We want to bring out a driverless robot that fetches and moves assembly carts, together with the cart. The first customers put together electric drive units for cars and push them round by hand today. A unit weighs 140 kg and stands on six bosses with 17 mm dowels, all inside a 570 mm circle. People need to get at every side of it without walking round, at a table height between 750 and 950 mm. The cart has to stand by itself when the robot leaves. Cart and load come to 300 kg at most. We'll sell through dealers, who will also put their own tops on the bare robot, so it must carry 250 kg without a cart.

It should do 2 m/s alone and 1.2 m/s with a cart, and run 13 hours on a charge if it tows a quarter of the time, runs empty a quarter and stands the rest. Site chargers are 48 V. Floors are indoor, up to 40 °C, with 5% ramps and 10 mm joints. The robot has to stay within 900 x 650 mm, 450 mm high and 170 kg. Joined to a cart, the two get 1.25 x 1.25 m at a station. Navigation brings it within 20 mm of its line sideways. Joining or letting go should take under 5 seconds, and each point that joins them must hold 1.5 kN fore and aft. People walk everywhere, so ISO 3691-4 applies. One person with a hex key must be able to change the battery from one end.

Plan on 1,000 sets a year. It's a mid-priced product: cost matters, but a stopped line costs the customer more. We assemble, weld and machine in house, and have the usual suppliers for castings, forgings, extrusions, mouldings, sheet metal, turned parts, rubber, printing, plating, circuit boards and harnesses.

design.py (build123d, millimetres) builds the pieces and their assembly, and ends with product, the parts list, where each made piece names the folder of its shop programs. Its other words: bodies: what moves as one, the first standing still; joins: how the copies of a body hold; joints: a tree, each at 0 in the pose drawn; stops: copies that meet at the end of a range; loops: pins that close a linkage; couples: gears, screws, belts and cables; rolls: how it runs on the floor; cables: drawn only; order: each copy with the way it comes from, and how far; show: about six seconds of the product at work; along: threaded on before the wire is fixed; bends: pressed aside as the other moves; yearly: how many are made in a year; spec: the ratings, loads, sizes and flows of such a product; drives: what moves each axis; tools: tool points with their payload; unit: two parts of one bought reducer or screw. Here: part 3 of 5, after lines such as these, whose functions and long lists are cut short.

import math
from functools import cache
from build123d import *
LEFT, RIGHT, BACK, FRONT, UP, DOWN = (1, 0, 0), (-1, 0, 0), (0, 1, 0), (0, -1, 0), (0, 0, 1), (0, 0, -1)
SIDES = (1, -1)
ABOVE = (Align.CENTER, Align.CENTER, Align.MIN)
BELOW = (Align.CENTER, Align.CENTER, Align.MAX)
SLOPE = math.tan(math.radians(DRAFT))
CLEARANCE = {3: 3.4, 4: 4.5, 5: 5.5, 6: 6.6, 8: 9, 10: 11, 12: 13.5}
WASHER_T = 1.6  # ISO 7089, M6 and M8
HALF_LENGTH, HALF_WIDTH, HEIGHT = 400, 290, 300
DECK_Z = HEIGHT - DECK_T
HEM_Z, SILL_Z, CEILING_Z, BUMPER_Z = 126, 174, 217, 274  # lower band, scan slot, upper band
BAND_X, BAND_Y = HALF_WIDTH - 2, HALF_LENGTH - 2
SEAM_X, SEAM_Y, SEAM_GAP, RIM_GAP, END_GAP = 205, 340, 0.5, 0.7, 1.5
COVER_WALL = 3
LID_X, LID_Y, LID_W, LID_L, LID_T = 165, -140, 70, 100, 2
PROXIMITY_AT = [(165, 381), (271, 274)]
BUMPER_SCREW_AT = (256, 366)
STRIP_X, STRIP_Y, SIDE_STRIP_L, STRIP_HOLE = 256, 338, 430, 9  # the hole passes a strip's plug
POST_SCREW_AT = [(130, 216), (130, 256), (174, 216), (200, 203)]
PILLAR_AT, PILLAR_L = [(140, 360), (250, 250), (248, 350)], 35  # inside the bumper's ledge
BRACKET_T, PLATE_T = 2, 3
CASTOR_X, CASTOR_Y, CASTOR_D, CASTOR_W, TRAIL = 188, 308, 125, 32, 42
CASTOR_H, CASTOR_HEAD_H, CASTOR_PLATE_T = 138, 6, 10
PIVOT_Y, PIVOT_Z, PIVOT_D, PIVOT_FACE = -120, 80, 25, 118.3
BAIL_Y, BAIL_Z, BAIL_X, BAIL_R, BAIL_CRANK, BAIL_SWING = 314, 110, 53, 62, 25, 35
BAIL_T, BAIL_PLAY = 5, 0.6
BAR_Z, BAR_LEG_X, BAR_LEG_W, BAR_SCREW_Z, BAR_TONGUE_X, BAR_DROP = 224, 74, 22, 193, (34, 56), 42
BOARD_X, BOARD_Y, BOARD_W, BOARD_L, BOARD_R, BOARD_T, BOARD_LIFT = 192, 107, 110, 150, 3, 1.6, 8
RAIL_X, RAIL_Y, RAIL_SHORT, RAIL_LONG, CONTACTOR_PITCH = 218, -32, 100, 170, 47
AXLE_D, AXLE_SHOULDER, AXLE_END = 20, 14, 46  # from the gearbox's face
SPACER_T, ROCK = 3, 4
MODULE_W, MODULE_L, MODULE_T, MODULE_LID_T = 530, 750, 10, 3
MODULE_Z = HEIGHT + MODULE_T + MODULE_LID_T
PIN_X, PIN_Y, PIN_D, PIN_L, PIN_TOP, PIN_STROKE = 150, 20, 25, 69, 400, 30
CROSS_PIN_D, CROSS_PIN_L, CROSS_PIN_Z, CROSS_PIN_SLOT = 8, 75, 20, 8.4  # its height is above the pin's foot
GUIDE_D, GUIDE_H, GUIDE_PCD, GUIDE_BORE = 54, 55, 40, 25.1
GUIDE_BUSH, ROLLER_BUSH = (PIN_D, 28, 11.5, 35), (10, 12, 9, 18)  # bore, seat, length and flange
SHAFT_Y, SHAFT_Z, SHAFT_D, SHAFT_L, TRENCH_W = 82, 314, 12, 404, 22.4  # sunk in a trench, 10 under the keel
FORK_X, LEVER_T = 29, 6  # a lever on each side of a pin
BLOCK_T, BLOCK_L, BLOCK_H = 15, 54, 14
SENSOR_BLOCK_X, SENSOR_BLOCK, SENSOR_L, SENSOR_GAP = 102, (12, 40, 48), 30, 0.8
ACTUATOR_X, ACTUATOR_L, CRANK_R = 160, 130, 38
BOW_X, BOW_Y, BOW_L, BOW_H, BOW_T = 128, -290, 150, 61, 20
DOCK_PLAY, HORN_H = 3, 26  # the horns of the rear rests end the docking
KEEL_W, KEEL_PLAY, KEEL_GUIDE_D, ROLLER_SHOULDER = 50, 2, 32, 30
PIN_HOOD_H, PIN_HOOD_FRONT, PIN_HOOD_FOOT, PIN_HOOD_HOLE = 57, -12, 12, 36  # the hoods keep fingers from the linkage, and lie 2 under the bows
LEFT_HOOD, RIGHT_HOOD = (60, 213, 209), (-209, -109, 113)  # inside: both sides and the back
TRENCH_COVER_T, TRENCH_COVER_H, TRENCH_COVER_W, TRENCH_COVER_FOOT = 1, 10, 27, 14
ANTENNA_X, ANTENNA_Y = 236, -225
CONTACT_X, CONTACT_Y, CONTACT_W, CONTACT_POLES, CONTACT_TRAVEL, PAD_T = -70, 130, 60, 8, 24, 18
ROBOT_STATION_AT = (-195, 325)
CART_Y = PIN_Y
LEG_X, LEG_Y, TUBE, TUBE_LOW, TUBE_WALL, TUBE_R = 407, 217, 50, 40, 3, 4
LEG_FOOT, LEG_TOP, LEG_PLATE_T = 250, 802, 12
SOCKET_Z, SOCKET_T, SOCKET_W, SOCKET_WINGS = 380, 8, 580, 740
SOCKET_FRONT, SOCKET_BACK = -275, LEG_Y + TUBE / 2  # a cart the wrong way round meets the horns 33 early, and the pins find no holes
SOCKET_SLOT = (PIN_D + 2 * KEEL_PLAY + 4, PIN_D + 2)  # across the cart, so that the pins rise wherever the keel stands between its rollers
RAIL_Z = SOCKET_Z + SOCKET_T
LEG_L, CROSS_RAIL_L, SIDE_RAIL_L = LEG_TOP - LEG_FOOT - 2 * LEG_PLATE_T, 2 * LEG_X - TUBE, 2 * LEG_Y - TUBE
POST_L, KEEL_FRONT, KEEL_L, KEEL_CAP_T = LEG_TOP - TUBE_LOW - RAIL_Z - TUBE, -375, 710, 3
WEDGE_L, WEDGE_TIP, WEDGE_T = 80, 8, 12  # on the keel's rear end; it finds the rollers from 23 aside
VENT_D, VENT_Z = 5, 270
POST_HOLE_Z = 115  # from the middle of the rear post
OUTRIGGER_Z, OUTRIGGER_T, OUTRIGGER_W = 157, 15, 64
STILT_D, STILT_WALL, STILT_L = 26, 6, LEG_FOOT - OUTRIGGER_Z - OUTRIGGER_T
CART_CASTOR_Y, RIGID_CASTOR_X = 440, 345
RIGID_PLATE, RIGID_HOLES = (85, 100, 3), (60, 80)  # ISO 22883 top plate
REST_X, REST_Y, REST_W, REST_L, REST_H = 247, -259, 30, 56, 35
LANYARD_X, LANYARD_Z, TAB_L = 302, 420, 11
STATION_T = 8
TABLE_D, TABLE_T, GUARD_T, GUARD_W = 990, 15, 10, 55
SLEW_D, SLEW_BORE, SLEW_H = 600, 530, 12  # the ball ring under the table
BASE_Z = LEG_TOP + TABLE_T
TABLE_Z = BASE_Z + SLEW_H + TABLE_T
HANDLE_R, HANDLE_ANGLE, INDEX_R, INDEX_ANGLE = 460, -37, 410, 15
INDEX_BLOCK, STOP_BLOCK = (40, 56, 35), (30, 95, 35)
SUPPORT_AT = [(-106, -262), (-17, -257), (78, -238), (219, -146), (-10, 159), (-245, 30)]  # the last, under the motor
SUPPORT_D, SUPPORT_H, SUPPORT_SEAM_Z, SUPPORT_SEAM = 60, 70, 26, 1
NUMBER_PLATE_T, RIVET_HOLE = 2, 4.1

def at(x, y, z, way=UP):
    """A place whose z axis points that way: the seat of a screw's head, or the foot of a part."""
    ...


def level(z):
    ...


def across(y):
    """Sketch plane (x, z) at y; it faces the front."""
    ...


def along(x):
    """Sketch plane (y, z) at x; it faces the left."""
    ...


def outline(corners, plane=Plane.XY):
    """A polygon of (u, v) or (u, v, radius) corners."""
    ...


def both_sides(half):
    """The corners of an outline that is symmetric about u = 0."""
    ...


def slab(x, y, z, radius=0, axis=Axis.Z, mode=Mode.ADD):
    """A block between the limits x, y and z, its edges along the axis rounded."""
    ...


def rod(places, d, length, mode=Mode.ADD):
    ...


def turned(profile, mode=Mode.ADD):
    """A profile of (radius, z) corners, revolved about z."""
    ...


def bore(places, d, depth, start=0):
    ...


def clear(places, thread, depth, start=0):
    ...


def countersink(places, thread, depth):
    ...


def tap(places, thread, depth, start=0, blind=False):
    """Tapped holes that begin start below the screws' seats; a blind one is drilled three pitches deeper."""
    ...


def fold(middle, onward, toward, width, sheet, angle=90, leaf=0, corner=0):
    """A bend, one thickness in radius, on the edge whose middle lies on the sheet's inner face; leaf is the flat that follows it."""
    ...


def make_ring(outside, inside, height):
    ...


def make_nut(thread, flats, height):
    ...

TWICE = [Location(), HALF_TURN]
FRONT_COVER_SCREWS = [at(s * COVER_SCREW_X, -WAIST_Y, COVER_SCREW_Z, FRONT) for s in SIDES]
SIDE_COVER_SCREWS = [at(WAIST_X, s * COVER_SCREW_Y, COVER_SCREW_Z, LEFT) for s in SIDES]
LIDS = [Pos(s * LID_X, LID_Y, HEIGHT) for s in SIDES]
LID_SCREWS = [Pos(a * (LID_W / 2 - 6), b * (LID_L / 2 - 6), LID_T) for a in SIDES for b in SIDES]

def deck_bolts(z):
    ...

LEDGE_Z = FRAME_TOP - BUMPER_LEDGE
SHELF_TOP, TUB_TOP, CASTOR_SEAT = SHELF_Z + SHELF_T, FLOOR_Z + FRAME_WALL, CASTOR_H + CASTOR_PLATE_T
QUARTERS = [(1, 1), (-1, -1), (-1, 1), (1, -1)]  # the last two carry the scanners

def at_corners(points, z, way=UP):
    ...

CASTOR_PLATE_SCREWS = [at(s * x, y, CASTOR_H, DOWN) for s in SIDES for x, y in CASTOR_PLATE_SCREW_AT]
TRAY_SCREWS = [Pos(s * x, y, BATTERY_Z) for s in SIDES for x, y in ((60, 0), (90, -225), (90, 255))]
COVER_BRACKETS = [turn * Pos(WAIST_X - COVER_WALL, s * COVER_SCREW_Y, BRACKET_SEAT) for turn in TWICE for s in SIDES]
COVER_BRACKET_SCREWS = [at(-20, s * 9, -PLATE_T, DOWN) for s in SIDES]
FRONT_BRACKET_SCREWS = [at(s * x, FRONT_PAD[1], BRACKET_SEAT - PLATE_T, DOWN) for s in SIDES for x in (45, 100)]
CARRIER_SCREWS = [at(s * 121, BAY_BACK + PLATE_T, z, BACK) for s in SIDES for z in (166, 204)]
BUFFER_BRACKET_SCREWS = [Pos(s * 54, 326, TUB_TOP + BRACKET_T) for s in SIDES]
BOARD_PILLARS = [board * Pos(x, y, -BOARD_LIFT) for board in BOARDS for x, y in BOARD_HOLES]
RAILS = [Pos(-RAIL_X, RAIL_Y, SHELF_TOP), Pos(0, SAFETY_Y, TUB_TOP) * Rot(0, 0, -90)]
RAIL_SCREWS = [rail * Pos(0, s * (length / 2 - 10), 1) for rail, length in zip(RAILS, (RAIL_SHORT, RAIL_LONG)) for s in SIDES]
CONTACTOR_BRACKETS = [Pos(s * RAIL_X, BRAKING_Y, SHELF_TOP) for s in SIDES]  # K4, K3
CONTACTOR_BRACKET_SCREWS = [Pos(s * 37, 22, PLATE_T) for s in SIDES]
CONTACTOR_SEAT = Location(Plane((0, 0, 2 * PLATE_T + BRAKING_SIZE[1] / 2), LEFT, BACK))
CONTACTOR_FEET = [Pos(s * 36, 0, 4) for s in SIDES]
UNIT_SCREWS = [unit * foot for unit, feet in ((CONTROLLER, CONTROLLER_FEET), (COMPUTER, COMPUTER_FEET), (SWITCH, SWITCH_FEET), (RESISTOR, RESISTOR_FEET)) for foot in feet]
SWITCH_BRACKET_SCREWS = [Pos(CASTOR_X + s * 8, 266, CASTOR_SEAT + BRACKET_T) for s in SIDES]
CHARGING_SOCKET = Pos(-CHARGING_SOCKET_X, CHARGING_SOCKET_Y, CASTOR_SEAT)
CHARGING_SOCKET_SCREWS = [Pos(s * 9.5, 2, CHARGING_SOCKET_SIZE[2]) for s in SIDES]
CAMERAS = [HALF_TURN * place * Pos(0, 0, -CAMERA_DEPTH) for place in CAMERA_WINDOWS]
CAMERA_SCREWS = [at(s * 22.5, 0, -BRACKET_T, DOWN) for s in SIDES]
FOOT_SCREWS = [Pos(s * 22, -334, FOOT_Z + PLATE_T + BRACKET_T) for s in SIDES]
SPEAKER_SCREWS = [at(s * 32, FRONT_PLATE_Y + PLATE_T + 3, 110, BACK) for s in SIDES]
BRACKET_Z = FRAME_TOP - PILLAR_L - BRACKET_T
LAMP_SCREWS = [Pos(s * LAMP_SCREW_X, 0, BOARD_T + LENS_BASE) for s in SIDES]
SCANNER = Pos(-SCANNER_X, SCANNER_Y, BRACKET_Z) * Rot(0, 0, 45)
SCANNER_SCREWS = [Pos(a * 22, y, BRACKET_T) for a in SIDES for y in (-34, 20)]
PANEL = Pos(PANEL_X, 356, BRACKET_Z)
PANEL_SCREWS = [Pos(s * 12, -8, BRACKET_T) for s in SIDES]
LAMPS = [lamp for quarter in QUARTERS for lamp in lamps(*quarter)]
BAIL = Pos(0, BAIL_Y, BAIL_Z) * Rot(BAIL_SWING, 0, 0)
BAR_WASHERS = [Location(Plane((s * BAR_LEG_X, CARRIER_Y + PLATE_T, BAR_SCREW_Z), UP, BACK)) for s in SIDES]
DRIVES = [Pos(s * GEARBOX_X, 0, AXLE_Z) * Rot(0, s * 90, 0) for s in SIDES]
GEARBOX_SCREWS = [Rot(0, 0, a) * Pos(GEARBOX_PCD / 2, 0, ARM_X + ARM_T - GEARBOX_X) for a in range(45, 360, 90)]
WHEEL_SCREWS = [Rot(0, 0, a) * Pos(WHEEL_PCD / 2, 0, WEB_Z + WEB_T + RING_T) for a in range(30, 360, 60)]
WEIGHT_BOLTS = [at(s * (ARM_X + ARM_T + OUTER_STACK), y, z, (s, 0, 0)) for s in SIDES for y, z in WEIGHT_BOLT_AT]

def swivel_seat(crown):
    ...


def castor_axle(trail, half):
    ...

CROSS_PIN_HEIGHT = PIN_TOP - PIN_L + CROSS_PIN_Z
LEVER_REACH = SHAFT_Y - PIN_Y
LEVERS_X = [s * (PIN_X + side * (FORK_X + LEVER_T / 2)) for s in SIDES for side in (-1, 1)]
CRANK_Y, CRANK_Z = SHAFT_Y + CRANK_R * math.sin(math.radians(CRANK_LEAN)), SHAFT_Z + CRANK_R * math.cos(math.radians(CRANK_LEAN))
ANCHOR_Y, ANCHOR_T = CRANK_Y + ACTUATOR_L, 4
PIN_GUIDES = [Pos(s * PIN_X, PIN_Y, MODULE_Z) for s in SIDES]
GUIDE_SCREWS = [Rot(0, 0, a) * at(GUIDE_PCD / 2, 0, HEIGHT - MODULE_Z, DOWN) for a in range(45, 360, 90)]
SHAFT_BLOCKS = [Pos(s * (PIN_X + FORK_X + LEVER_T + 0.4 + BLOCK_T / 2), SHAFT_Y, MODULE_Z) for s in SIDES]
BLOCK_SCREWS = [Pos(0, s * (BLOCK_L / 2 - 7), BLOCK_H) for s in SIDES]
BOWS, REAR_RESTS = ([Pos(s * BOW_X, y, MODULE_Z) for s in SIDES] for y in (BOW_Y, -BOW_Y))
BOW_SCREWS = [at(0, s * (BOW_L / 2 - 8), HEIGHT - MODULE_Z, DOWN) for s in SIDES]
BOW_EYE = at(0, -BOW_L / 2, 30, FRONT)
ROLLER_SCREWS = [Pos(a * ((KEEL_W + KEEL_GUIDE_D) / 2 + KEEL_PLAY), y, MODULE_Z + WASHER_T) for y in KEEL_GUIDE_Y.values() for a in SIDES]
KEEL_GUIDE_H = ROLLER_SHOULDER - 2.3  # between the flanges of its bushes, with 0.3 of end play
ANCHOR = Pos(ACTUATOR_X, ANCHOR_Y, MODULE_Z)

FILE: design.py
ANCHOR_SCREWS = [Pos(26, s * 9, ANCHOR_T) for s in SIDES]
SENSOR_POST = Pos(SENSOR_BLOCK_X, PIN_Y, MODULE_Z)
SENSOR_BLOCK_SCREWS = [at(0, s * 13, HEIGHT - MODULE_Z, DOWN) for s in SIDES]
# Each sensor faces the end of the left cross pin, and sees it only in the last 3 of the stroke: up, and down
SENSOR_SEATS = [at(-SENSOR_BLOCK[0] / 2, 0, CROSS_PIN_HEIGHT - down - MODULE_Z, RIGHT) for down in (0, PIN_STROKE)]
PIN_SENSORS = [at(PIN_X - CROSS_PIN_L / 2 - SENSOR_GAP, PIN_Y, MODULE_Z + seat.position.Z, LEFT) for seat in SENSOR_SEATS]
ANTENNAS = [Pos(s * ANTENNA_X, ANTENNA_Y, MODULE_Z) for s in SIDES]
CONTACTS = Pos(CONTACT_X, CONTACT_Y, MODULE_Z)
CONTACT_SCREWS = [Pos(0, s * 24, 6) for s in SIDES]
ROBOT_STATION = Pos(*ROBOT_STATION_AT, MODULE_Z)
STATION_SCREWS = [at(s * 32, 0, -STATION_T, DOWN) for s in SIDES]
ROBOT_STATION_SCREWS = [ROBOT_STATION * Pos(0, 0, STATION_T - MODULE_LID_T) * screw for screw in STATION_SCREWS]
MODULE_LID_SCREWS = [*[Pos(s * (MODULE_W / 2 - 12), y, MODULE_Z) for s in SIDES for y in range(-320, 321, 160)],
                     *[Pos(a * 85, b * (MODULE_L / 2 - 12), MODULE_Z) for a in SIDES for b in SIDES]]
MODULE_UNDER_SCREWS = [*[guide * screw for guide in PIN_GUIDES for screw in GUIDE_SCREWS], *[bow * screw for bow in (*BOWS, *REAR_RESTS) for screw in BOW_SCREWS],
                       *[SENSOR_POST * screw for screw in SENSOR_BLOCK_SCREWS]]
HOOD_FEET = {LEFT_HOOD: [(-1, 20, 60), (-1, 140, 80), (1, 20, 60), (1, 140, 80)], RIGHT_HOOD: [(1, 20, 60), (-1, 15, 50), (-1, 86, 50)]}  # side, middle and length
HOOD_SCREWS = {hood: [Pos(hood[s > 0] + s * (2 * BRACKET_T + PIN_HOOD_FOOT - 5.5), y, MODULE_Z + BRACKET_T) for s, y, _ in feet] for hood, feet in HOOD_FEET.items()}
TRENCH_COVER_SCREWS = [Pos(x, SHAFT_Y - TRENCH_COVER_W / 2 - 9, MODULE_Z + TRENCH_COVER_T) for x in (-72, 32)]
SENSOR_LEAD_X, ACTUATOR_LEAD_X, ACTUATOR_LEAD_Y, LEAD_NOTCH_H = 66, ACTUATOR_X + 33, ANCHOR_Y - 29, 11
MODULE_THREADS = {4: [*MODULE_LID_SCREWS, *[CONTACTS * screw for screw in CONTACT_SCREWS], *HOOD_SCREWS[LEFT_HOOD], *HOOD_SCREWS[RIGHT_HOOD], *TRENCH_COVER_SCREWS],
                  5: [*[block * screw for block in SHAFT_BLOCKS for screw in BLOCK_SCREWS], *[ANCHOR * screw for screw in ANCHOR_SCREWS]],
                  8: [*ROLLER_SCREWS, *ANTENNAS]}


def lowered(places, z):
    return [Pos(place.position.X, place.position.Y, z) for place in places]


def module_plan(z, inset):
    with BuildSketch(level(z)) as plan:
        RectangleRounded(MODULE_W - 2 * inset, MODULE_L - 2 * inset, 40 - inset)
        with Locations(*lowered(PIN_GUIDES, 0)):
            Circle(PIN_D / 2 + 0.5, mode=Mode.SUBTRACT)
        with Locations((0, SHAFT_Y)):
            RectangleRounded(SHAFT_L + 8, TRENCH_W, 3, mode=Mode.SUBTRACT)
        with Locations(*[(x, SHAFT_Y - LEVER_REACH / 2) for x in LEVERS_X]):
            RectangleRounded(LEVER_T + 4, LEVER_REACH + 36, 3, mode=Mode.SUBTRACT)
        with Locations((ACTUATOR_X, SHAFT_Y)):
            RectangleRounded(LEVER_T + 4, 36, 3, mode=Mode.SUBTRACT)
        with Locations(*lowered(LIDS, 0)):  # the module is plugged in through these
            RectangleRounded(LID_W + 10, LID_L + 10, 11, mode=Mode.SUBTRACT)
    return plan.sketch


def make_module_body():
    top = HEIGHT + MODULE_T
    with BuildPart() as body:
        extrude(module_plan(HEIGHT, 0), MODULE_T)
        for s in SIDES:  # lightening windows
            for x, y in (((20, 100), (-305, -195)), ((20, 100), (-145, -40)), ((175, 238), (-340, -265)), ((150, 238), (275, 345)), ((20, 100), (185, 300))):
                slab([s * v for v in x], y, (HEIGHT, top), 12, mode=Mode.SUBTRACT)
        clear(deck_bolts(top), 8, MODULE_T)
        countersink(MODULE_UNDER_SCREWS, 5, MODULE_T)
        for thread, places in MODULE_THREADS.items():
            tap(lowered(places, top), thread, MODULE_T)
    return body.part


def make_module_lid():
    with BuildPart() as lid:
        extrude(module_plan(MODULE_Z, 2), -MODULE_LID_T)
        bore(deck_bolts(MODULE_Z), 20, MODULE_LID_T)
        clear(ROBOT_STATION_SCREWS, 4, MODULE_LID_T)
        clear(lowered(MODULE_UNDER_SCREWS, MODULE_Z), 5, MODULE_LID_T)
        for thread, places in MODULE_THREADS.items():
            clear(lowered(places, MODULE_Z), thread, MODULE_LID_T)
    return lid.part


PIN_PROFILE = [(0, 0), (PIN_D / 2 - 1.03, 0), (PIN_D / 2 - 0.03, 1), (PIN_D / 2 - 0.03, PIN_L - 10), (7, PIN_L), (0, PIN_L)]  # 0.06 of play in the bush
GUIDE_PROFILE = [(0, 0), (GUIDE_D / 2, 0), (GUIDE_D / 2, GUIDE_H - 3), (GUIDE_D / 2 - 3, GUIDE_H), (0, GUIDE_H)]
KEEL_GUIDE_PROFILE = [(0, 0), (KEEL_GUIDE_D / 2, 0), (KEEL_GUIDE_D / 2, KEEL_GUIDE_H - 2), (KEEL_GUIDE_D / 2 - 2, KEEL_GUIDE_H), (0, KEEL_GUIDE_H)]
GUIDE_SLOT_Z, BUSH_SEAT_R, BUSH_SEAT_Z = CROSS_PIN_HEIGHT - PIN_STROKE / 2 - MODULE_Z, GUIDE_BUSH[1] / 2, GUIDE_H - 10.5
GUIDE_BORE_PROFILE = [(BUSH_SEAT_R + 1, GUIDE_H), (BUSH_SEAT_R, GUIDE_H - 1), (BUSH_SEAT_R, BUSH_SEAT_Z), (GUIDE_BORE / 2, BUSH_SEAT_Z), (GUIDE_BORE / 2, 0)]


def make_coupling_pin():
    with BuildPart() as pin:
        turned(PIN_PROFILE)
        bore([at(PIN_D / 2, 0, CROSS_PIN_Z, LEFT)], CROSS_PIN_D, PIN_D)
    return pin.part


def make_cross_pin():
    """ISO 8742: only its grooved middle third grips, and its plain ends run in the slots."""
    r, end = CROSS_PIN_D / 2, CROSS_PIN_L / 2
    half = [(r + 0.04, end / 3 - 1), (r, end / 3), (r, end - 1), (r - 0.6, end), (0, end)]
    with BuildPart() as pin:
        turned([*half, *[(x, -z) for x, z in half[::-1]]])
    return pin.part


def make_pin_guide():
    with BuildPart() as guide:
        turned([*GUIDE_PROFILE[1:-1], *GUIDE_BORE_PROFILE])
        with BuildSketch(along(0)):  # the slots' ends stop the pin
            with Locations((0, GUIDE_SLOT_Z)):
                SlotCenterToCenter(PIN_STROKE, CROSS_PIN_SLOT, rotation=90)
        extrude(amount=GUIDE_D, both=True, mode=Mode.SUBTRACT)
        tap(GUIDE_SCREWS, 5, 14, MODULE_Z - HEIGHT, blind=True)
    return guide.part


def make_cross_shaft():
    with BuildPart() as shaft:
        Cylinder(SHAFT_D / 2, SHAFT_L)
    return shaft.part


def make_pin_lever():
    with BuildPart() as lever:
        extrude(outline([(-11, -11.5, 10.5), (LEVER_REACH + 21, -9.5, 9), (LEVER_REACH + 21, 9.5, 9), (-11, 11.5, 10.5)]), LEVER_T)
        with BuildSketch():
            Circle(SHAFT_D / 2 + 0.1)
            with Locations((LEVER_REACH + 5.5, 0)):
                SlotCenterToCenter(12, CROSS_PIN_SLOT)
        extrude(amount=LEVER_T, mode=Mode.SUBTRACT)
    return lever.part


def make_crank():
    with BuildPart() as crank:
        extrude(outline([(-11, -12, 10.5), (CRANK_R + 9, -8, 8), (CRANK_R + 9, 8, 8), (-11, 12, 10.5)]), LEVER_T)
        Hole(SHAFT_D / 2 + 0.1)
        bore([Pos(CRANK_R, 0, LEVER_T)], 6.2, LEVER_T)
    return crank.part


def make_shaft_block():
    """Its tongue stands in the trench."""
    tongue, foot = TRENCH_W / 2 - 0.2, HEIGHT + 2 - MODULE_Z
    with BuildPart() as block:
        extrude(outline(both_sides([(tongue, foot, 3), (tongue, 0), (BLOCK_L / 2, 0), (BLOCK_L / 2, BLOCK_H, 2)]), along(-BLOCK_T / 2)), BLOCK_T)
        bore([at(BLOCK_T / 2, 0, SHAFT_Z - MODULE_Z, LEFT)], SHAFT_D + 0.2, BLOCK_T)
        clear(BLOCK_SCREWS, 5, BLOCK_H)
    return block.part


def make_actuator_anchor():
    t, half, eye = ANCHOR_T, 17, CRANK_Z - MODULE_Z
    with BuildPart() as anchor:
        extrude(outline([(1.5 * t, -half), (34, -half, 4), (34, half, 4), (1.5 * t, half)]), t)
        fold((1.5 * t, 0, t), RIGHT, UP, 2 * half, t)
        extrude(outline([(-half, 2 * t), (half, 2 * t), (half, 26), (8, eye + 8, 4), (-8, eye + 8, 4), (-8, 18, 3), (-half, 18)], along(-t / 2)), t)
        bore([at(t / 2, 0, eye, LEFT)], 6.2, t)
        clear(ANCHOR_SCREWS, 5, t)
    return anchor.part


def make_actuator_case():
    """The rear eye is the origin; the rod points to -y."""
    with BuildPart() as case:
        slab((-16, 50), (-44, -14), (-17, 17), 12, Axis.Y)
        rod([at(0, -44, 0, FRONT)], 26, 58)
        rod([at(33, -44, 0, FRONT)], 30, 48)
        slab((-8, 8), (-20, 8), (-8, 8), 4, Axis.X)
        slab((-2.2, 2.2), (-11, 8), (-8, 8), mode=Mode.SUBTRACT)
        bore([at(8, 0, 0, LEFT)], 6.1, 16)
        bore([at(0, -102, 0, FRONT)], 16.1, 56)
    return case.part


def make_actuator_rod():
    with BuildPart() as ram:
        rod([at(0, -8, 0, BACK)], 16, 90)
        slab((-3.2, 3.2), (-8, 14), (-8, 8), mode=Mode.SUBTRACT)
        bore([at(8, 0, 0, LEFT)], 6.1, 16)
    return ram.part


def make_clevis_pin():
    with BuildPart() as pin:
        turned([(0, -10), (5, -10), (5, -8), (3, -8), (3, 8.1), (2.5, 8.1), (2.5, 8.85), (3, 8.85), (3, 10.5), (2.5, 11), (0, 11)])
    return pin.part


def make_e_clip():
    with BuildPart() as clip:
        add(make_ring(11, 5, 0.7))
        slab((0, 6), (-2, 2), (0, 0.7), mode=Mode.SUBTRACT)
    return clip.part


def pin_hood(hood, notches=()):
    """A folded pan on feet, open below; the pin rises through its top. No gap beside a lever is wider than 4."""
    t, top, (*sides, back) = BRACKET_T, MODULE_Z + PIN_HOOD_H, hood
    x, y = (sides[0] + t, sides[1] - t), (PIN_HOOD_FRONT + t, back - t)
    inner, way = min(sides, key=abs), TRENCH_COVER_W / 2 + 1
    with BuildPart() as pan:
        slab(x, y, (top, top + t))
        for s in SIDES:
            fold((x[s > 0], sum(y) / 2, top), (s, 0, 0), DOWN, y[1] - y[0], t, leaf=PIN_HOOD_H - 3 * t)
            fold((sum(x) / 2, y[s > 0], top), (0, s, 0), DOWN, x[1] - x[0], t, leaf=PIN_HOOD_H - t - 1)
        for s, middle, length in HOOD_FEET[hood]:
            fold((sides[s > 0] + s * t, middle, MODULE_Z + 2 * t), DOWN, (s, 0, 0), length, t, leaf=PIN_HOOD_FOOT, corner=3)
        bore([Pos(math.copysign(PIN_X, inner), PIN_Y, top + t)], PIN_HOOD_HOLE, t)
        for u, v, height in (((inner - t, inner + t), (SHAFT_Y - way, SHAFT_Y + way), TRENCH_COVER_H + 1), *notches):
            slab(u, v, (MODULE_Z, MODULE_Z + height), mode=Mode.SUBTRACT)
        clear(HOOD_SCREWS[hood], 4, t)
    return pan.part


def make_left_pin_hood():
    """It covers the actuator and the pin sensors too; notches pass their leads and the actuator's anchor."""
    t, (inner, outer, back) = BRACKET_T, LEFT_HOOD
    return pin_hood(LEFT_HOOD, [((inner, SENSOR_LEAD_X + 3), (PIN_HOOD_FRONT - t, PIN_HOOD_FRONT), LEAD_NOTCH_H),
                                ((outer, outer + t), (ACTUATOR_LEAD_Y - 4, ACTUATOR_LEAD_Y + 4), LEAD_NOTCH_H),
                                ((ACTUATOR_X - 10, ACTUATOR_X + 10), (back, back + t), 48), ((ACTUATOR_X, ACTUATOR_X + 36), (back, back + t), 10)])


def make_right_pin_hood():
    return pin_hood(RIGHT_HOOD)


def make_trench_cover():
    """It roofs the cross shaft from hood to hood, 7 under the keel."""
    t, front, top = TRENCH_COVER_T, SHAFT_Y - TRENCH_COVER_W / 2, MODULE_Z + TRENCH_COVER_H
    x = (RIGHT_HOOD[1] - 1, LEFT_HOOD[0] + 1)
    middle, length = sum(x) / 2, x[1] - x[0]
    with BuildPart() as cover:
        slab(x, (front - t - TRENCH_COVER_FOOT, front - t), (MODULE_Z, MODULE_Z + t))
        fold((middle, front - t, MODULE_Z + t), BACK, UP, length, t, leaf=TRENCH_COVER_H - 4 * t)
        fold((middle, front + t, top - 2 * t), UP, BACK, length, t, leaf=TRENCH_COVER_W - 4 * t)
        fold((middle, front + TRENCH_COVER_W - 2 * t, top - t), BACK, DOWN, length, t, leaf=TRENCH_COVER_H - 2 * t - 0.5)
        clear(TRENCH_COVER_SCREWS, 4, t)
    return cover.part


def make_bow():
    end = BOW_L / 2
    with BuildPart() as bow:
        extrude(outline([(-end, 0), (16 - end, 0), (16 - end, BOW_H - 12, 26), (end - 16, BOW_H - 12, 8), (end - 16, 0), (end, 0), (end, BOW_H, 18), (-end, BOW_H, 40)], along(-BOW_T / 2)), BOW_T)
        tap(BOW_SCREWS, 5, 14, MODULE_Z - HEIGHT, blind=True)
        bore([BOW_EYE], 9, 30)  # lifting eye
    return bow.part


def make_rear_rest():
    """Like a bow it lies 6 under the socket plate and bears before shaft or contacts do; the plate's edge runs against its horn."""
    end, horn, top = BOW_L / 2, CART_Y + SOCKET_BACK + DOCK_PLAY + BOW_Y, BOW_H + HORN_H
    with BuildPart() as rest:
        extrude(outline([(-end, 0), (end, 0), (end, 24, 8), (horn + 20, top, 6), (horn, top, 4), (horn, BOW_H, 3), (25 - end, BOW_H, 10), (-end, BOW_H - 16, 6)], along(-BOW_T / 2)), BOW_T)
        tap(BOW_SCREWS, 5, 14, MODULE_Z - HEIGHT, blind=True)
    return rest.part


def make_keel_guide():
    """A roller."""
    with BuildPart() as guide:
        turned(KEEL_GUIDE_PROFILE)
        Hole(ROLLER_BUSH[1] / 2)
    return guide.part


def make_sensor_block():
    with BuildPart() as block:
        Box(*SENSOR_BLOCK, align=ABOVE)
        tap(SENSOR_SEATS, 8, SENSOR_BLOCK[0])  # M8 x 1
        tap(SENSOR_BLOCK_SCREWS, 5, 14, MODULE_Z - HEIGHT, blind=True)
    return block.part


def make_pin_sensor():
    """Its face lies on z = 0."""
    with BuildPart() as sensor:
        Cylinder(4, SENSOR_L, align=BELOW)
        chamfer(sensor.edges().filter_by(GeomType.CIRCLE), 0.5)
    return sensor.part


def make_antenna():
    with BuildPart() as antenna:
        turned([(0, -11), (4, -11), (4, 0), (19, 0), (17, 14, 5), (0, 14)])
    return antenna.part


def make_spring_contacts():
    """A row of arched shoes, which the pad presses in by half their travel."""
    tip = SOCKET_Z - PAD_T - MODULE_Z
    top = tip - CONTACT_TRAVEL / 2 - 1
    with BuildPart() as contacts:
        slab((-14, 14), (-31, 31), (0, 6), 4)
        slab((-CONTACT_W / 2, CONTACT_W / 2), (-19, 19), (0, top), 3)
        for k in range(CONTACT_POLES):
            rod([at((k - CONTACT_POLES / 2) * 7 + 2, 0, tip - 18, LEFT)], 36, 3)
        clear(CONTACT_SCREWS, 4, 6)
    return contacts.part


# ---------------------------------------------------------------- cart

CART = Pos(0, CART_Y)
LEGS = [Pos(a * LEG_X, b * LEG_Y) for a in SIDES for b in SIDES]
STILT_HOLES, SWIVEL_HOLES = ([Pos(0, s * y) for s in SIDES] for y in (LEG_Y, CART_CASTOR_Y))
RIGID_SCREWS = [at(a * RIGID_HOLES[0] / 2, b * RIGID_HOLES[1] / 2, OUTRIGGER_Z - RIGID_PLATE[2], DOWN) for a in SIDES for b in SIDES]
LOBE_THREADS = lowered([Pos(RIGID_CASTOR_X - LEG_X, s * CART_Y) * screw for s in SIDES for screw in RIGID_SCREWS], 0)  # four for each side of the cart
LEG_VENT = at(TUBE / 2, 0, VENT_Z - (LEG_FOOT + LEG_TOP) / 2, LEFT)
KEEL_Z, KEEL_BACK = SOCKET_Z - KEEL_W / 2, KEEL_FRONT + KEEL_L
MIDDLE_POSTS = [CART * Pos(0, s * LEG_Y, RAIL_Z + TUBE + POST_L / 2) for s in SIDES]
POST_HOLES = [at(0, s * TUBE / 2, s * POST_HOLE_Z, (0, s, 0)) for s in SIDES]
CROSS_RAILS, TOP_RAILS = ([CART * Location(Plane((0, s * LEG_Y, z), BACK, LEFT)) for s in SIDES] for z in (RAIL_Z + TUBE / 2, LEG_TOP - TUBE_LOW / 2))
SIDE_RAILS = [CART * Location(Plane((s * LEG_X, 0, z - TUBE_LOW / 2), LEFT, BACK)) for z in (LEG_TOP, RAIL_Z) for s in SIDES]
NUMBER_PLATES = [CART * Location(Plane((75, -LEG_Y - TUBE / 2, RAIL_Z + TUBE / 2), LEFT, FRONT)), CART * Location(Plane((LEG_X + TUBE / 2, 0, LEG_TOP - TUBE_LOW / 2), BACK, LEFT))]
PLATE_RIVETS = [Pos(s * 32, 0, NUMBER_PLATE_T) for s in SIDES]
LANYARD_TABS = [CART * Location(Plane((s * LANYARD_X, -LEG_Y - TUBE / 2, LANYARD_Z), (-s, 0, -1), FRONT)) for s in SIDES]
RIVETS = [*[tab * Pos(0, 0, NUMBER_PLATE_T) for tab in LANYARD_TABS], *[plate * rivet for plate in NUMBER_PLATES for rivet in PLATE_RIVETS]]
FRONT_RAIL_RIVETS, SIDE_RAIL_RIVETS = ([rail.inverse() * rivet for rivet in rivets] for rail, rivets in ((CROSS_RAILS[1], RIVETS[:4]), (SIDE_RAILS[0], RIVETS[4:])))
RESTS = [Pos(s * REST_X, REST_Y) for s in SIDES]
STATIONS = [Pos(x + TUBE / 2, LEG_Y + y, z) * Rot(-12, 0, 0) for x, y, z in ((LEG_X + 48, 68, 712), (-LEG_X - 3, 173, 697))]  # both clear of the table
JUNCTION = Pos(CONTACT_X, CONTACT_Y - CART_Y)
JUNCTION_SCREWS = [Pos(s * 52, 0, 4) for s in SIDES]
PAD_SCREWS = [at(0, s * 67, -2, DOWN) for s in SIDES]
TABLE_BASE, TABLE = Pos(0, 0, BASE_Z), Pos(0, 0, TABLE_Z)

GUARD_SCREWS, OUTER_RING_SCREWS, INNER_RING_SCREWS = ([Rot(0, 0, a) * Pos(r, 0, z) for a in range(0, 360, 60)] for r, z in (
    (TABLE_D / 2 - 32, GUARD_T), (SLEW_D / 2 - 7.5, SLEW_H - 1), (SLEW_BORE / 2 + 7.5, 0)))
HANDLES = [Rot(0, 0, HANDLE_ANGLE + a) * Pos(HANDLE_R, 0) for a in range(0, 360, 90)]
INDEX = Rot(0, 0, INDEX_ANGLE) * Pos(INDEX_R, 0)
INDEX_HOLES = [Rot(0, 0, a) * INDEX for a in range(0, 360, 90)]
STOP = Pos(195, -350) * Rot(0, 0, 115)
SUPPORTS = [Pos(x, y) for x, y in SUPPORT_AT]
SUPPORT_PROFILE = [(0, 0), (SUPPORT_D / 2, 0), (SUPPORT_D / 2, 50), (SUPPORT_D / 2 - 3, 53), (19, 53), (19, SUPPORT_H - 2), (17, SUPPORT_H), (0, SUPPORT_H)]
SUPPORT_SEAT, SUPPORT_RECESS = 45, 18


def block_screws(size):
    return [Pos(0, s * (size[1] / 2 - 9), size[2]) for s in SIDES]


def make_tube(length, height=TUBE):
    with BuildPart() as tube:
        with BuildSketch():
            RectangleRounded(TUBE, height, TUBE_R)
            RectangleRounded(TUBE - 2 * TUBE_WALL, height - 2 * TUBE_WALL, TUBE_R - TUBE_WALL, mode=Mode.SUBTRACT)
        extrude(amount=length / 2, both=True)
    return tube.part


def make_leg():
    with BuildPart() as leg:
        add(make_tube(LEG_L))
        bore([LEG_VENT], VENT_D, TUBE_WALL)
    return leg.part


def make_cable_post():
    with BuildPart() as post:
        add(make_tube(POST_L))
        bore(POST_HOLES, 20, TUBE_WALL)
    return post.part


def make_front_cross_rail():
    with BuildPart() as rail:
        add(make_tube(CROSS_RAIL_L))
        bore(FRONT_RAIL_RIVETS, RIVET_HOLE, TUBE_WALL, NUMBER_PLATE_T)
    return rail.part


def make_drilled_side_rail():
    with BuildPart() as rail:
        add(make_tube(SIDE_RAIL_L, TUBE_LOW))
        bore(SIDE_RAIL_RIVETS, RIVET_HOLE, TUBE_WALL, NUMBER_PLATE_T)
    return rail.part


def make_leg_plate():
    with BuildPart() as plate:
        slab((-TUBE / 2, TUBE / 2), (-TUBE / 2, TUBE / 2), (0, LEG_PLATE_T), TUBE_R)
        tap([Pos(0, 0, LEG_PLATE_T)], 12, LEG_PLATE_T)
    return plate.part


def make_keel_cap():
    with BuildPart() as cap:
        slab((-KEEL_W / 2, KEEL_W / 2), (-KEEL_W / 2, KEEL_W / 2), (0, KEEL_CAP_T), TUBE_R)
        bore([Pos(0, -17, KEEL_CAP_T)], 4, KEEL_CAP_T)  # vent
    return cap.part


def make_keel_wedge():
    with BuildPart() as wedge:
        extrude(outline(both_sides([(KEEL_W / 2, 0), (WEDGE_TIP / 2, WEDGE_L, 4)])), WEDGE_T)
    return wedge.part


def make_socket_plate():
    half, wing, rail = SOCKET_W / 2, SOCKET_WINGS / 2, TUBE / 2 - LEG_Y
    with BuildPart() as plate:
        extrude(outline(both_sides([(half, SOCKET_BACK, 12), (half, rail, 12), (wing, rail, 12), (wing, SOCKET_FRONT, 12)])), -SOCKET_T)
        with BuildSketch():
            with Locations(*[(s * PIN_X, 0) for s in SIDES]):
                SlotOverall(*SOCKET_SLOT)
        extrude(amount=-SOCKET_T, mode=Mode.SUBTRACT)
        bore([JUNCTION], 12, SOCKET_T)
        clear(RESTS, 12, SOCKET_T)
        tap([JUNCTION * screw for screw in JUNCTION_SCREWS], 4, SOCKET_T, 4)
        tap(lowered([JUNCTION * screw for screw in PAD_SCREWS], 0), 4, SOCKET_T)
    return plate.part


def make_rest_block():
    with BuildPart() as block:
        Box(REST_L, REST_W, REST_H, align=BELOW)
        clear([Location()], 12, REST_H)
    return block.part


def make_stilt():
    return make_ring(STILT_D, STILT_D - 2 * STILT_WALL, STILT_L)


def make_outrigger():
    """About the line of its legs; the lobe carries the rigid castor."""
    half, end, lobe = OUTRIGGER_W / 2, CART_CASTOR_Y + 32, RIGID_CASTOR_X - LEG_X
    side = [(half, end, 24), (-half, end, 24), (-half, 150, 40), (lobe - RIGID_PLATE[0] / 2, 74, 20)]
    with BuildPart() as outrigger:
        extrude(outline([*side, *[(x, -y, r) for x, y, r in side[::-1]]]), -OUTRIGGER_T)
        clear(STILT_HOLES, 12, OUTRIGGER_T)
        countersink(SWIVEL_HOLES, 12, OUTRIGGER_T)
        tap(LOBE_THREADS, 8, OUTRIGGER_T)
    return outrigger.part


def make_cart_fork(trail):
    """A pressed fork with a foot guard all round, on the floor; with no trail it is a rigid castor's and has a top plate."""
    crown = OUTRIGGER_Z - (CASTOR_HEAD_H + 0.2 if trail else 0)
    with BuildPart() as fork:
        rod([Pos(0, 0, crown - 16)], 66, 16)
        for s in SIDES:
            extrude(outline([(-28, crown - 2), (-28, crown - 30), (trail - 16, 40), (trail + 16, 40), (trail + 20, 90), (28, crown - 2)], along(s * 21.5)), 1.5, both=True)
        slab((-26, 26), (trail - 70, trail + 70), (12, 56), 4)
        slab((-23, 23), (trail - 67, trail + 67), (12, 56), 1, mode=Mode.SUBTRACT)
        castor_axle(trail, 23)
        if trail:
            swivel_seat(crown)
        else:
            width, length, t = RIGID_PLATE
            slab((-width / 2, width / 2), (-length / 2, length / 2), (crown - t, crown), 8)
            clear(RIGID_SCREWS, 8, t)
    return fork.part


def make_table_base():
    with BuildPart() as base:
        Cylinder(TABLE_D / 2, TABLE_T, align=BELOW)
        Hole(SLEW_BORE / 2)
        countersink(LEGS, 12, TABLE_T)
        tap(lowered([*GUARD_SCREWS, *OUTER_RING_SCREWS], 0), 5, TABLE_T)
        bore(INDEX_HOLES, 8.5, TABLE_T)
    return base.part


def make_guard_ring():
    """It keeps fingers from under the table, and takes its edge when someone leans on it."""
    with BuildPart() as ring:
        add(make_ring(TABLE_D - 8, TABLE_D - 8 - 2 * GUARD_W, GUARD_T))
        countersink(GUARD_SCREWS, 5, GUARD_T)
    return ring.part


def race(play):
    """Between the rings of the table's bearing, upward."""
    r, z = (SLEW_D + SLEW_BORE) / 4 + play, SLEW_H / 2
    return [(r - 1, z - 3), (r + 2, z), (r - 1, z + 3)]


def make_outer_ring():
    track = race(0.05)
    with BuildPart() as ring:
        turned([(track[0][0], 0), *track, (track[0][0], SLEW_H - 1), (SLEW_D / 2, SLEW_H - 1), (SLEW_D / 2, 0)])
        countersink(OUTER_RING_SCREWS, 5, SLEW_H)
    return ring.part


def make_inner_ring():
    track = race(-0.05)
    with BuildPart() as ring:
        turned([(track[0][0], 1), *track, (track[0][0], SLEW_H), (SLEW_BORE / 2, SLEW_H), (SLEW_BORE / 2, 1)])
        tap(lowered(INNER_RING_SCREWS, SLEW_H), 5, SLEW_H - 1)
    return ring.part


def make_table():
    with BuildPart() as table:
        Cylinder(TABLE_D / 2, TABLE_T, align=BELOW)
        countersink(INNER_RING_SCREWS, 5, TABLE_T)
        bore([INDEX], 8.3, TABLE_T)
        tap([*HANDLES, *SUPPORTS], 8, TABLE_T)
        for place, size in ((INDEX, INDEX_BLOCK), (STOP, STOP_BLOCK)):
            tap([place * screw for screw in block_screws(size)], 6, TABLE_T, size[2])
    return table.part


def make_stop_block():
    with BuildPart() as block:
        Box(*STOP_BLOCK, align=ABOVE)
        clear(block_screws(STOP_BLOCK), 6, STOP_BLOCK[2])
    return block.part


def make_index_block():
    with BuildPart() as block:
        Box(*INDEX_BLOCK, align=ABOVE)
        clear(block_screws(INDEX_BLOCK), 6, INDEX_BLOCK[2])
        tap([Pos(0, 0, INDEX_BLOCK[2])], 12, INDEX_BLOCK[2])
    return block.part


def make_plunger_sleeve(thread, pin, stud, body):
    with BuildPart() as sleeve:
        add(make_nut(pin, thread + 3, body))
        Cylinder(thread / 2, stud, align=BELOW)
        Hole(pin / 2 + 0.05)
    return sleeve.part


def make_plunger_pin(pin, reach, body, knob, tall):
    with BuildPart() as plunger:
        turned([(0, -reach), (pin / 2 - 0.8, -reach), (pin / 2, 0.8 - reach), (pin / 2, body), (knob / 2, body, 1), (knob / 2, body + tall, 2), (0, body + tall)])
    return plunger.part


def make_table_handle():
    with BuildPart() as handle:
        turned([(0, -12), (4, -12), (4, 0), (9, 0), (13, 82, 4), (0, 82)])
    return handle.part


def make_load_support():
    with BuildPart() as support:
        turned(SUPPORT_PROFILE)
        Hole(CLEARANCE[8] / 2)
        bore([Pos(0, 0, SUPPORT_H)], SUPPORT_RECESS, SUPPORT_H - SUPPORT_SEAT)
        add(Pos(0, 0, SUPPORT_SEAM_Z) * make_ring(SUPPORT_D + 2, SUPPORT_D - 2 * SUPPORT_SEAM, SUPPORT_SEAM), mode=Mode.SUBTRACT)
    return support.part


def make_number_plate():
    with BuildPart() as plate:
        slab((-40, 40), (-19, 19), (0, NUMBER_PLATE_T), 2)
        bore(PLATE_RIVETS, RIVET_HOLE, NUMBER_PLATE_T)
    return plate.part


def make_lanyard_tab():
    with BuildPart() as tab:
        slab((-5, TAB_L + 4), (-5, 5), (0, NUMBER_PLATE_T), 4)
        Hole(RIVET_HOLE / 2)
        bore([Pos(TAB_L, 0, NUMBER_PLATE_T)], 3, NUMBER_PLATE_T)
    return tab.part


def make_tool_clip():
    with BuildPart() as clip:
        with BuildSketch(across(8)):
            Rectangle(40, 10, align=(Align.CENTER, Align.MIN))
            with Locations((0, 22)):
                Circle(20)
                Circle(15, mode=Mode.SUBTRACT)
                Rectangle(22, 30, align=(Align.CENTER, Align.MIN), mode=Mode.SUBTRACT)
        extrude(amount=16)
    return clip.part


def station_seat(*root):
    with BuildPart() as plate:
        extrude(outline([*root, (48, 34, 5), (-48, 34, 5)]), -STATION_T)
        clear(STATION_SCREWS, 4, STATION_T)
    return plate.part


def make_station_plate():
    return station_seat((-48, -88), (-10, -88, 5), (48, -34, 5))


def make_station_arm():
    return station_seat((-48, -34, 5), (3, -120), (3, -190), (48, -190, 5))


def make_station_base():
    with BuildPart() as base:
        slab((-46, 46), (-33, 33), (0, 28), 6)
        tap(STATION_SCREWS, 4, 10, STATION_T)
    return base.part


def make_station_top():
    with BuildPart() as top:
        slab((-46, 46), (-33, 33), (28, 52), 6)
        fillet(top.edges().group_by(Axis.Z)[-1], 3)
        rod([Pos(-16, 0, 52)], 28, 12)
    return top.part


def make_cable_gland():
    """M12 gland, 15 across flats, closed on a 5 mm lead."""
    with BuildPart() as gland:
        with BuildSketch():
            RegularPolygon(7.5, 6, major_radius=False)
        extrude(amount=4)
        turned([(0, 4), (7, 4), (7, 18, 3), (0, 18)])
        rod([Pos()], 5, 18, Mode.SUBTRACT)
    return gland.part


def make_stop_button():
    with BuildPart() as button:
        turned([(0, 0), (13, 0), (13, 6), (20, 9), (19, 24, 6), (0, 25)])
    return button.part


def make_reset_button():
    with BuildPart() as button:
        turned([(0, 0), (14, 0), (14, 18), (11, 20), (11, 26, 2), (0, 26)])
    return button.part


def make_junction_box():
    with BuildPart() as box:
        slab((-45, 45), (-35, 35), (0, 76), 5)
        slab((-46, 46), (-36, 36), (58, 62), 6)
        slab((-59, 59), (-10, 10), (0, 4), 4)
        clear(JUNCTION_SCREWS, 4, 4)
    return box.part


def make_contact_pad():
    with BuildPart() as pad:
        extrude(outline(both_sides([(60, 0), (60, -2), (20, -PAD_T)]), along(-CONTACT_W / 2)), CONTACT_W)
        slab((-8, 8), (-74, 74), (-2, 0), 4)
        clear(PAD_SCREWS, 4, 2)
    return pad.part


# The load: a car's electric drive unit, on the tops of the supports


@cache
def make_drive_unit():
    with BuildPart() as unit:
        slab((-140, 240), (-270, 175), (24, 60), 40)
        rod(SUPPORTS, 34, 62)
        rod(lowered(SUPPORTS, -14), SUPPORT_RECESS - 1, 14)  # its dowels stand in the supports
        rod([at(-290, -20, 165, LEFT)], 250, 400)  # motor
        rod([at(x, -20, 165, LEFT) for x in range(-280, 80, 50)], 274, 8)
        rod([at(110, -30, 168, LEFT)], 320, 130)  # gearbox
        rod([at(x, -30, 168, LEFT) for x in (112, 170, 228)], 334, 10)
        rod([at(240, 40, 170, LEFT)], 220, 60)
        rod([at(300, 40, 170, LEFT)], 96, 45)
        with Locations(*[at(300, 40, 170, LEFT) * Rot(0, 0, a) for a in range(0, 180, 30)]):
            Box(205, 7, 22, align=ABOVE)
        rod([at(238, -30, 168, LEFT) * Rot(0, 0, a) * Pos(146, 0) for a in range(0, 360, 30)], 20, 16)
        slab((-330, -30), (-215, 90), (282, 366), 18)  # inverter
        slab((-338, -22), (-223, 98), (350, 358), 22)
        slab((-150, -90), (-240, -200), (272, 356), 8)
        slab((-300, 60), (-196, -100), (70, 284), 12)
        for z in (205, 235, 262):
            slab((-220, 50), (-212, -190), (z, z + 7))
        for x in (-215, -175, -135, 5):
            slab((x, x + 6), (-216, -190), (180, 280))
        rod([Pos(x, -212, 340) for x in range(-310, -40, 52)], 13, 32)  # the screws of the inverter's lid
        rod([at(-285, -205, 305, FRONT)], 76, 30)  # coolant pump
        rod([at(x, -205, 140, LEFT) for x in (-165, -135, -110)], 80, 8)
        rod([at(-91, -205, 140, LEFT) * Rot(0, 0, a) * Pos(68, 0) for a in range(30, 360, 60)], 16, 54)
        rod([at(x, -268, z, FRONT) for x in (42, 143) for z in (84, 146)], 16, 14)
        rod([at(x, -235, z, FRONT) for x, z in ((-250, 205), (-218, 62))], 26, 14)
        rod([at(-230, -205, 140, LEFT)], 70, 250)  # output shaft housing
        rod([at(x, -205, 140, LEFT) for x in (-225, -85)], 132, 42)
        slab((40, 145), (-275, -150), (64, 165), 14, Axis.Y)  # oil cooler
        for x in range(58, 130, 14):
            slab((x, x + 6), (-284, -270), (84, 146))
        extrude(outline([(-352, 40, 30), (-200, 30, 20), (-195, 90), (-250, 130), (-225, 225, 20), (-300, 250, 20), (-335, 190)], across(-190)), 50)  # mounts
        extrude(outline([(205, 40, 25), (280, 40, 25), (275, 225, 15), (235, 225, 15)], across(-130)), 105)
        extrude(outline([(110, 90), (255, 105, 20), (250, 170), (170, 280, 25), (110, 270)], along(270)), 45)
        bushes = [at(x, -256, 76, FRONT) for x in (-316, 242)]
        rod([place * Pos(0, 0, -30) for place in bushes], 56, 30)
        bore(bushes, 16, 25)
    return unit.part


def hose(points, d):
    path = Edge.make_spline([Vector(p) for p in points])
    add(Solid.sweep(Face(Wire.make_circle(d / 2, Plane(path @ 0, z_dir=path % 0))), path))


def make_drive_unit_hoses():
    with BuildPart() as hoses:
        hose([(-160, -60, 360), (-165, -60, 425), (-110, -60, 432), (20, -50, 405), (130, -30, 372), (170, -20, 325)], 34)
        hose([(-40, -170, 350), (10, -185, 364), (120, -150, 378), (190, -110, 372), (205, -90, 310)], 32)
        hose([(150, -150, 270), (160, -215, 230), (178, -250, 130), (172, -262, 50)], 18)
        hose([(225, -130, 285), (262, -175, 300), (290, -190, 230), (270, -190, 150)], 30)
        hose([(230, 40, 300), (255, 70, 350), (310, 140, 335), (295, 165, 262)], 46)
        hose([(150, -205, 215), (105, -255, 180), (45, -265, 185), (20, -275, 110), (5, -280, 30), (-70, -284, 18), (-150, -262, 45)], 10)  # harness
        slab((-185, -140), (-266, -200), (36, 98), 8)
        slab((48, 138), (-282, -262), (14, 62), 6)  # oil pump
        rod([Pos(318, 150, 130)], 44, 120)
        add(make_drive_unit(), mode=Mode.SUBTRACT)
    return hoses.part


def make_drive_unit_leads():
    with BuildPart() as leads:
        hose([(-290, -10, 355), (-220, 0, 392), (-100, 0, 402), (30, 10, 372), (125, 20, 315)], 26)
        hose([(40, -170, 275), (85, -215, 322), (190, -205, 343), (275, -140, 340), (280, -70, 305), (262, -30, 240)], 30)
        add(make_drive_unit(), mode=Mode.SUBTRACT)
    return leads.part


# ---------------------------------------------------------------- where the copies stand

CASTORS = [Pos(a * CASTOR_X, b * CASTOR_Y) for b in (-1, 1) for a in SIDES]
CART_SWIVELS = [CART * Pos(a * LEG_X, b * CART_CASTOR_Y) for b in (-1, 1) for a in SIDES]
CART_RIGIDS = [Pos(s * RIGID_CASTOR_X, 0) for s in SIDES]  # in line with the drive wheels, so they roll in a turn on the spot
CASTOR_AXLES = [place * at(0, TRAIL, CASTOR_D / 2, LEFT) for place in CASTORS]
SWIVEL_AXLES = [place * at(0, TRAIL, CASTOR_D / 2, LEFT) for place in CART_SWIVELS]
RIGID_AXLES = [place * at(0, 0, CASTOR_D / 2, LEFT) for place in CART_RIGIDS]
SCANNERS = [turn * SCANNER for turn in TWICE]
PROXIMITY_SENSORS = [Pos(a * x, b * y, LEDGE_Z) * Rot(0, 0, turn) for a, b in QUARTERS for (x, y), turn in zip(PROXIMITY_AT, (90 - 90 * b, -90 * a))]
CATCHES = [turn * Location(Plane((HALF_WIDTH - COVER_WALL, s * (SEAM_Y - 5), 148), (0, s, 0), RIGHT)) for turn in TWICE for s in SIDES]
SIDE_STRIPS = [turn * Location(Plane((STRIP_X, 0, CEILING_Z - (BAND_X - STRIP_X) * SLOPE), BACK, (SLOPE, 0, -1))) for turn in TWICE]
FRONT_STRIP = Location(Plane((0, -STRIP_Y, CEILING_Z - (BAND_Y - STRIP_Y) * SLOPE), LEFT, (0, -SLOPE, -1)))
REAR_STRIP = Location(Plane((0, 360, BAR_Z), LEFT, DOWN))
CONTACTORS = [RAILS[0] * Pos(0, -s * CONTACTOR_PITCH / 2) for s in SIDES]  # K2, K1
CLEVIS_PINS = [at(ACTUATOR_X, y, CRANK_Z, RIGHT) for y in (CRANK_Y, ANCHOR_Y)]
BAIL_STUDS = [BAIL * at(s * x, y, 0, (s * way, 0, 0)) for x, y, way in ((BAIL_X + BAIL_T, 0, 1), (BAIL_X, BAIL_CRANK, -1)) for s in SIDES]
LOAD = CART * Pos(0, 0, TABLE_Z + SUPPORT_H)


def on_pivot(x, way=1):
    return [at(s * x, PIVOT_Y, PIVOT_Z, (s * way, 0, 0)) for s in SIDES]


def on_drives(*heights):
    return [drive * Pos(0, 0, z) for drive in DRIVES for z in heights]


def on_cross_shaft(x, angle):
    return Location(along(x)) * Pos(SHAFT_Y, SHAFT_Z) * Rot(0, 0, angle)


def each(units, places):
    return [unit * place for unit in units for place in places]


COVER_WASHERS = [*each(TWICE, SIDE_COVER_SCREWS), *FRONT_COVER_SCREWS]
STOP_STATIONS = [*each([CART], STATIONS), ROBOT_STATION]
STATION_GLANDS = [station * entry for station, entry in zip(STOP_STATIONS, (at(-46, 0, 14, RIGHT), at(46, 0, 14, LEFT), at(-25, -33, 14, FRONT)))]
SUPPORT_WASHERS = each([CART * TABLE], each(SUPPORTS, [Pos(0, 0, SUPPORT_SEAT)]))
SCREWS = {
    "Castor plate screw": ("ISO7380", 8, 25, CASTOR_PLATE_SCREWS),
    "Castor bolt": ("ISO4017", 12, 25, each(CASTORS[2:], [Pos(0, 0, CASTOR_SEAT)])),
    "Front castor screw": ("ISO10642", 12, 25, each(CASTORS[:2], [Pos(0, 0, CASTOR_SEAT)])),
    "Gearbox screw": ("ISO10642", 6, 25, each(DRIVES, GEARBOX_SCREWS)),
    "Axle screw": ("ISO7380", 6, 16, on_drives(AXLE_END + SPACER_T)),
    "Wheel screw": ("ISO4762", 6, 25, each(DRIVES, WHEEL_SCREWS)),
    "Weight bolt": ("ISO4762", 10, 120, each(WEIGHT_BOLTS, [Pos(0, 0, 2)])),
    "Cover bracket screw": ("ISO7380", 5, 12, each(COVER_BRACKETS, COVER_BRACKET_SCREWS)),
    "Front bracket screw": ("ISO7380", 5, 12, FRONT_BRACKET_SCREWS),
    "Foot screw": ("ISO7380", 5, 12, FOOT_SCREWS),
    "Camera screw": ("ISO7380", 3, 5, each(CAMERAS, CAMERA_SCREWS)),
    "Speaker screw": ("ISO7380", 4, 8, SPEAKER_SCREWS),
    "Shelf screw": ("ISO7380", 5, 12, TRAY_SCREWS),
    "Carrier screw": ("ISO7380", 5, 12, CARRIER_SCREWS),
    "Bar screw": ("ISO7380", 5, 12, each(BAR_WASHERS, [Pos(0, 0, 1)])),
    "Bracket screw": ("ISO7380", 4, 10, [*BUFFER_BRACKET_SCREWS, *SWITCH_BRACKET_SCREWS]),
    "Rail screw": ("ISO7380", 4, 8, RAIL_SCREWS),
    "Contactor screw": ("ISO7380", 4, 8, each(CONTACTOR_BRACKETS, each([CONTACTOR_SEAT], CONTACTOR_FEET))),
    "Contactor bracket screw": ("ISO7380", 4, 10, each(CONTACTOR_BRACKETS, CONTACTOR_BRACKET_SCREWS)),
    "Charging socket screw": ("ISO7380", 3, 25, each([CHARGING_SOCKET], CHARGING_SOCKET_SCREWS)),
    "Unit screw": ("ISO4762", 4, 12, UNIT_SCREWS),
    "Board screw": ("ISO7380", 3, 6, each(BOARD_PILLARS, [Pos(0, 0, BOARD_LIFT + BOARD_T)])),
    "Corner screw": ("ISO10642", 6, 20, at_corners(POST_SCREW_AT, DECK_Z)),
    "Bumper screw": ("ISO7380", 4, 12, at_corners([BUMPER_SCREW_AT], LEDGE_Z, DOWN)),
    "Sensor screw": ("ISO7380", 4, 16, at_corners(PROXIMITY_AT, LEDGE_Z - 6, DOWN)),
    "Pillar screw": ("ISO7380", 5, 10, at_corners(PILLAR_AT, BRACKET_Z, DOWN)),
    "Lamp screw": ("ISO7380", 3, 8, each(LAMPS, LAMP_SCREWS)),
    "Scanner screw": ("ISO7380", 5, 8, each(SCANNERS, SCANNER_SCREWS)),
    "Panel screw": ("ISO7380", 4, 10, each([PANEL], PANEL_SCREWS)),
    "Cover screw": ("ISO7380", 6, 12, each(COVER_WASHERS, [Pos(0, 0, WASHER_T)])),
    "Lid screw": ("ISO7380", 3, 6, each(LIDS, LID_SCREWS)),
    "Deck bolt": ("ISO7380", 8, 40, deck_bolts(HEIGHT + MODULE_T)),
    "Module lid screw": ("ISO7380", 4, 10, MODULE_LID_SCREWS),
    "Hood screw": ("ISO7380", 4, 12, [*HOOD_SCREWS[LEFT_HOOD], *HOOD_SCREWS[RIGHT_HOOD], *TRENCH_COVER_SCREWS]),
    "Guide screw": ("ISO10642", 5, 25, MODULE_UNDER_SCREWS),
    "Block screw": ("ISO4762", 5, 25, each(SHAFT_BLOCKS, BLOCK_SCREWS)),
    "Anchor screw": ("ISO4762", 5, 16, each([ANCHOR], ANCHOR_SCREWS)),
    "Module station screw": ("ISO7380", 4, 10, ROBOT_STATION_SCREWS),
    "Contact screw": ("ISO4762", 4, 16, each([CONTACTS], CONTACT_SCREWS)),
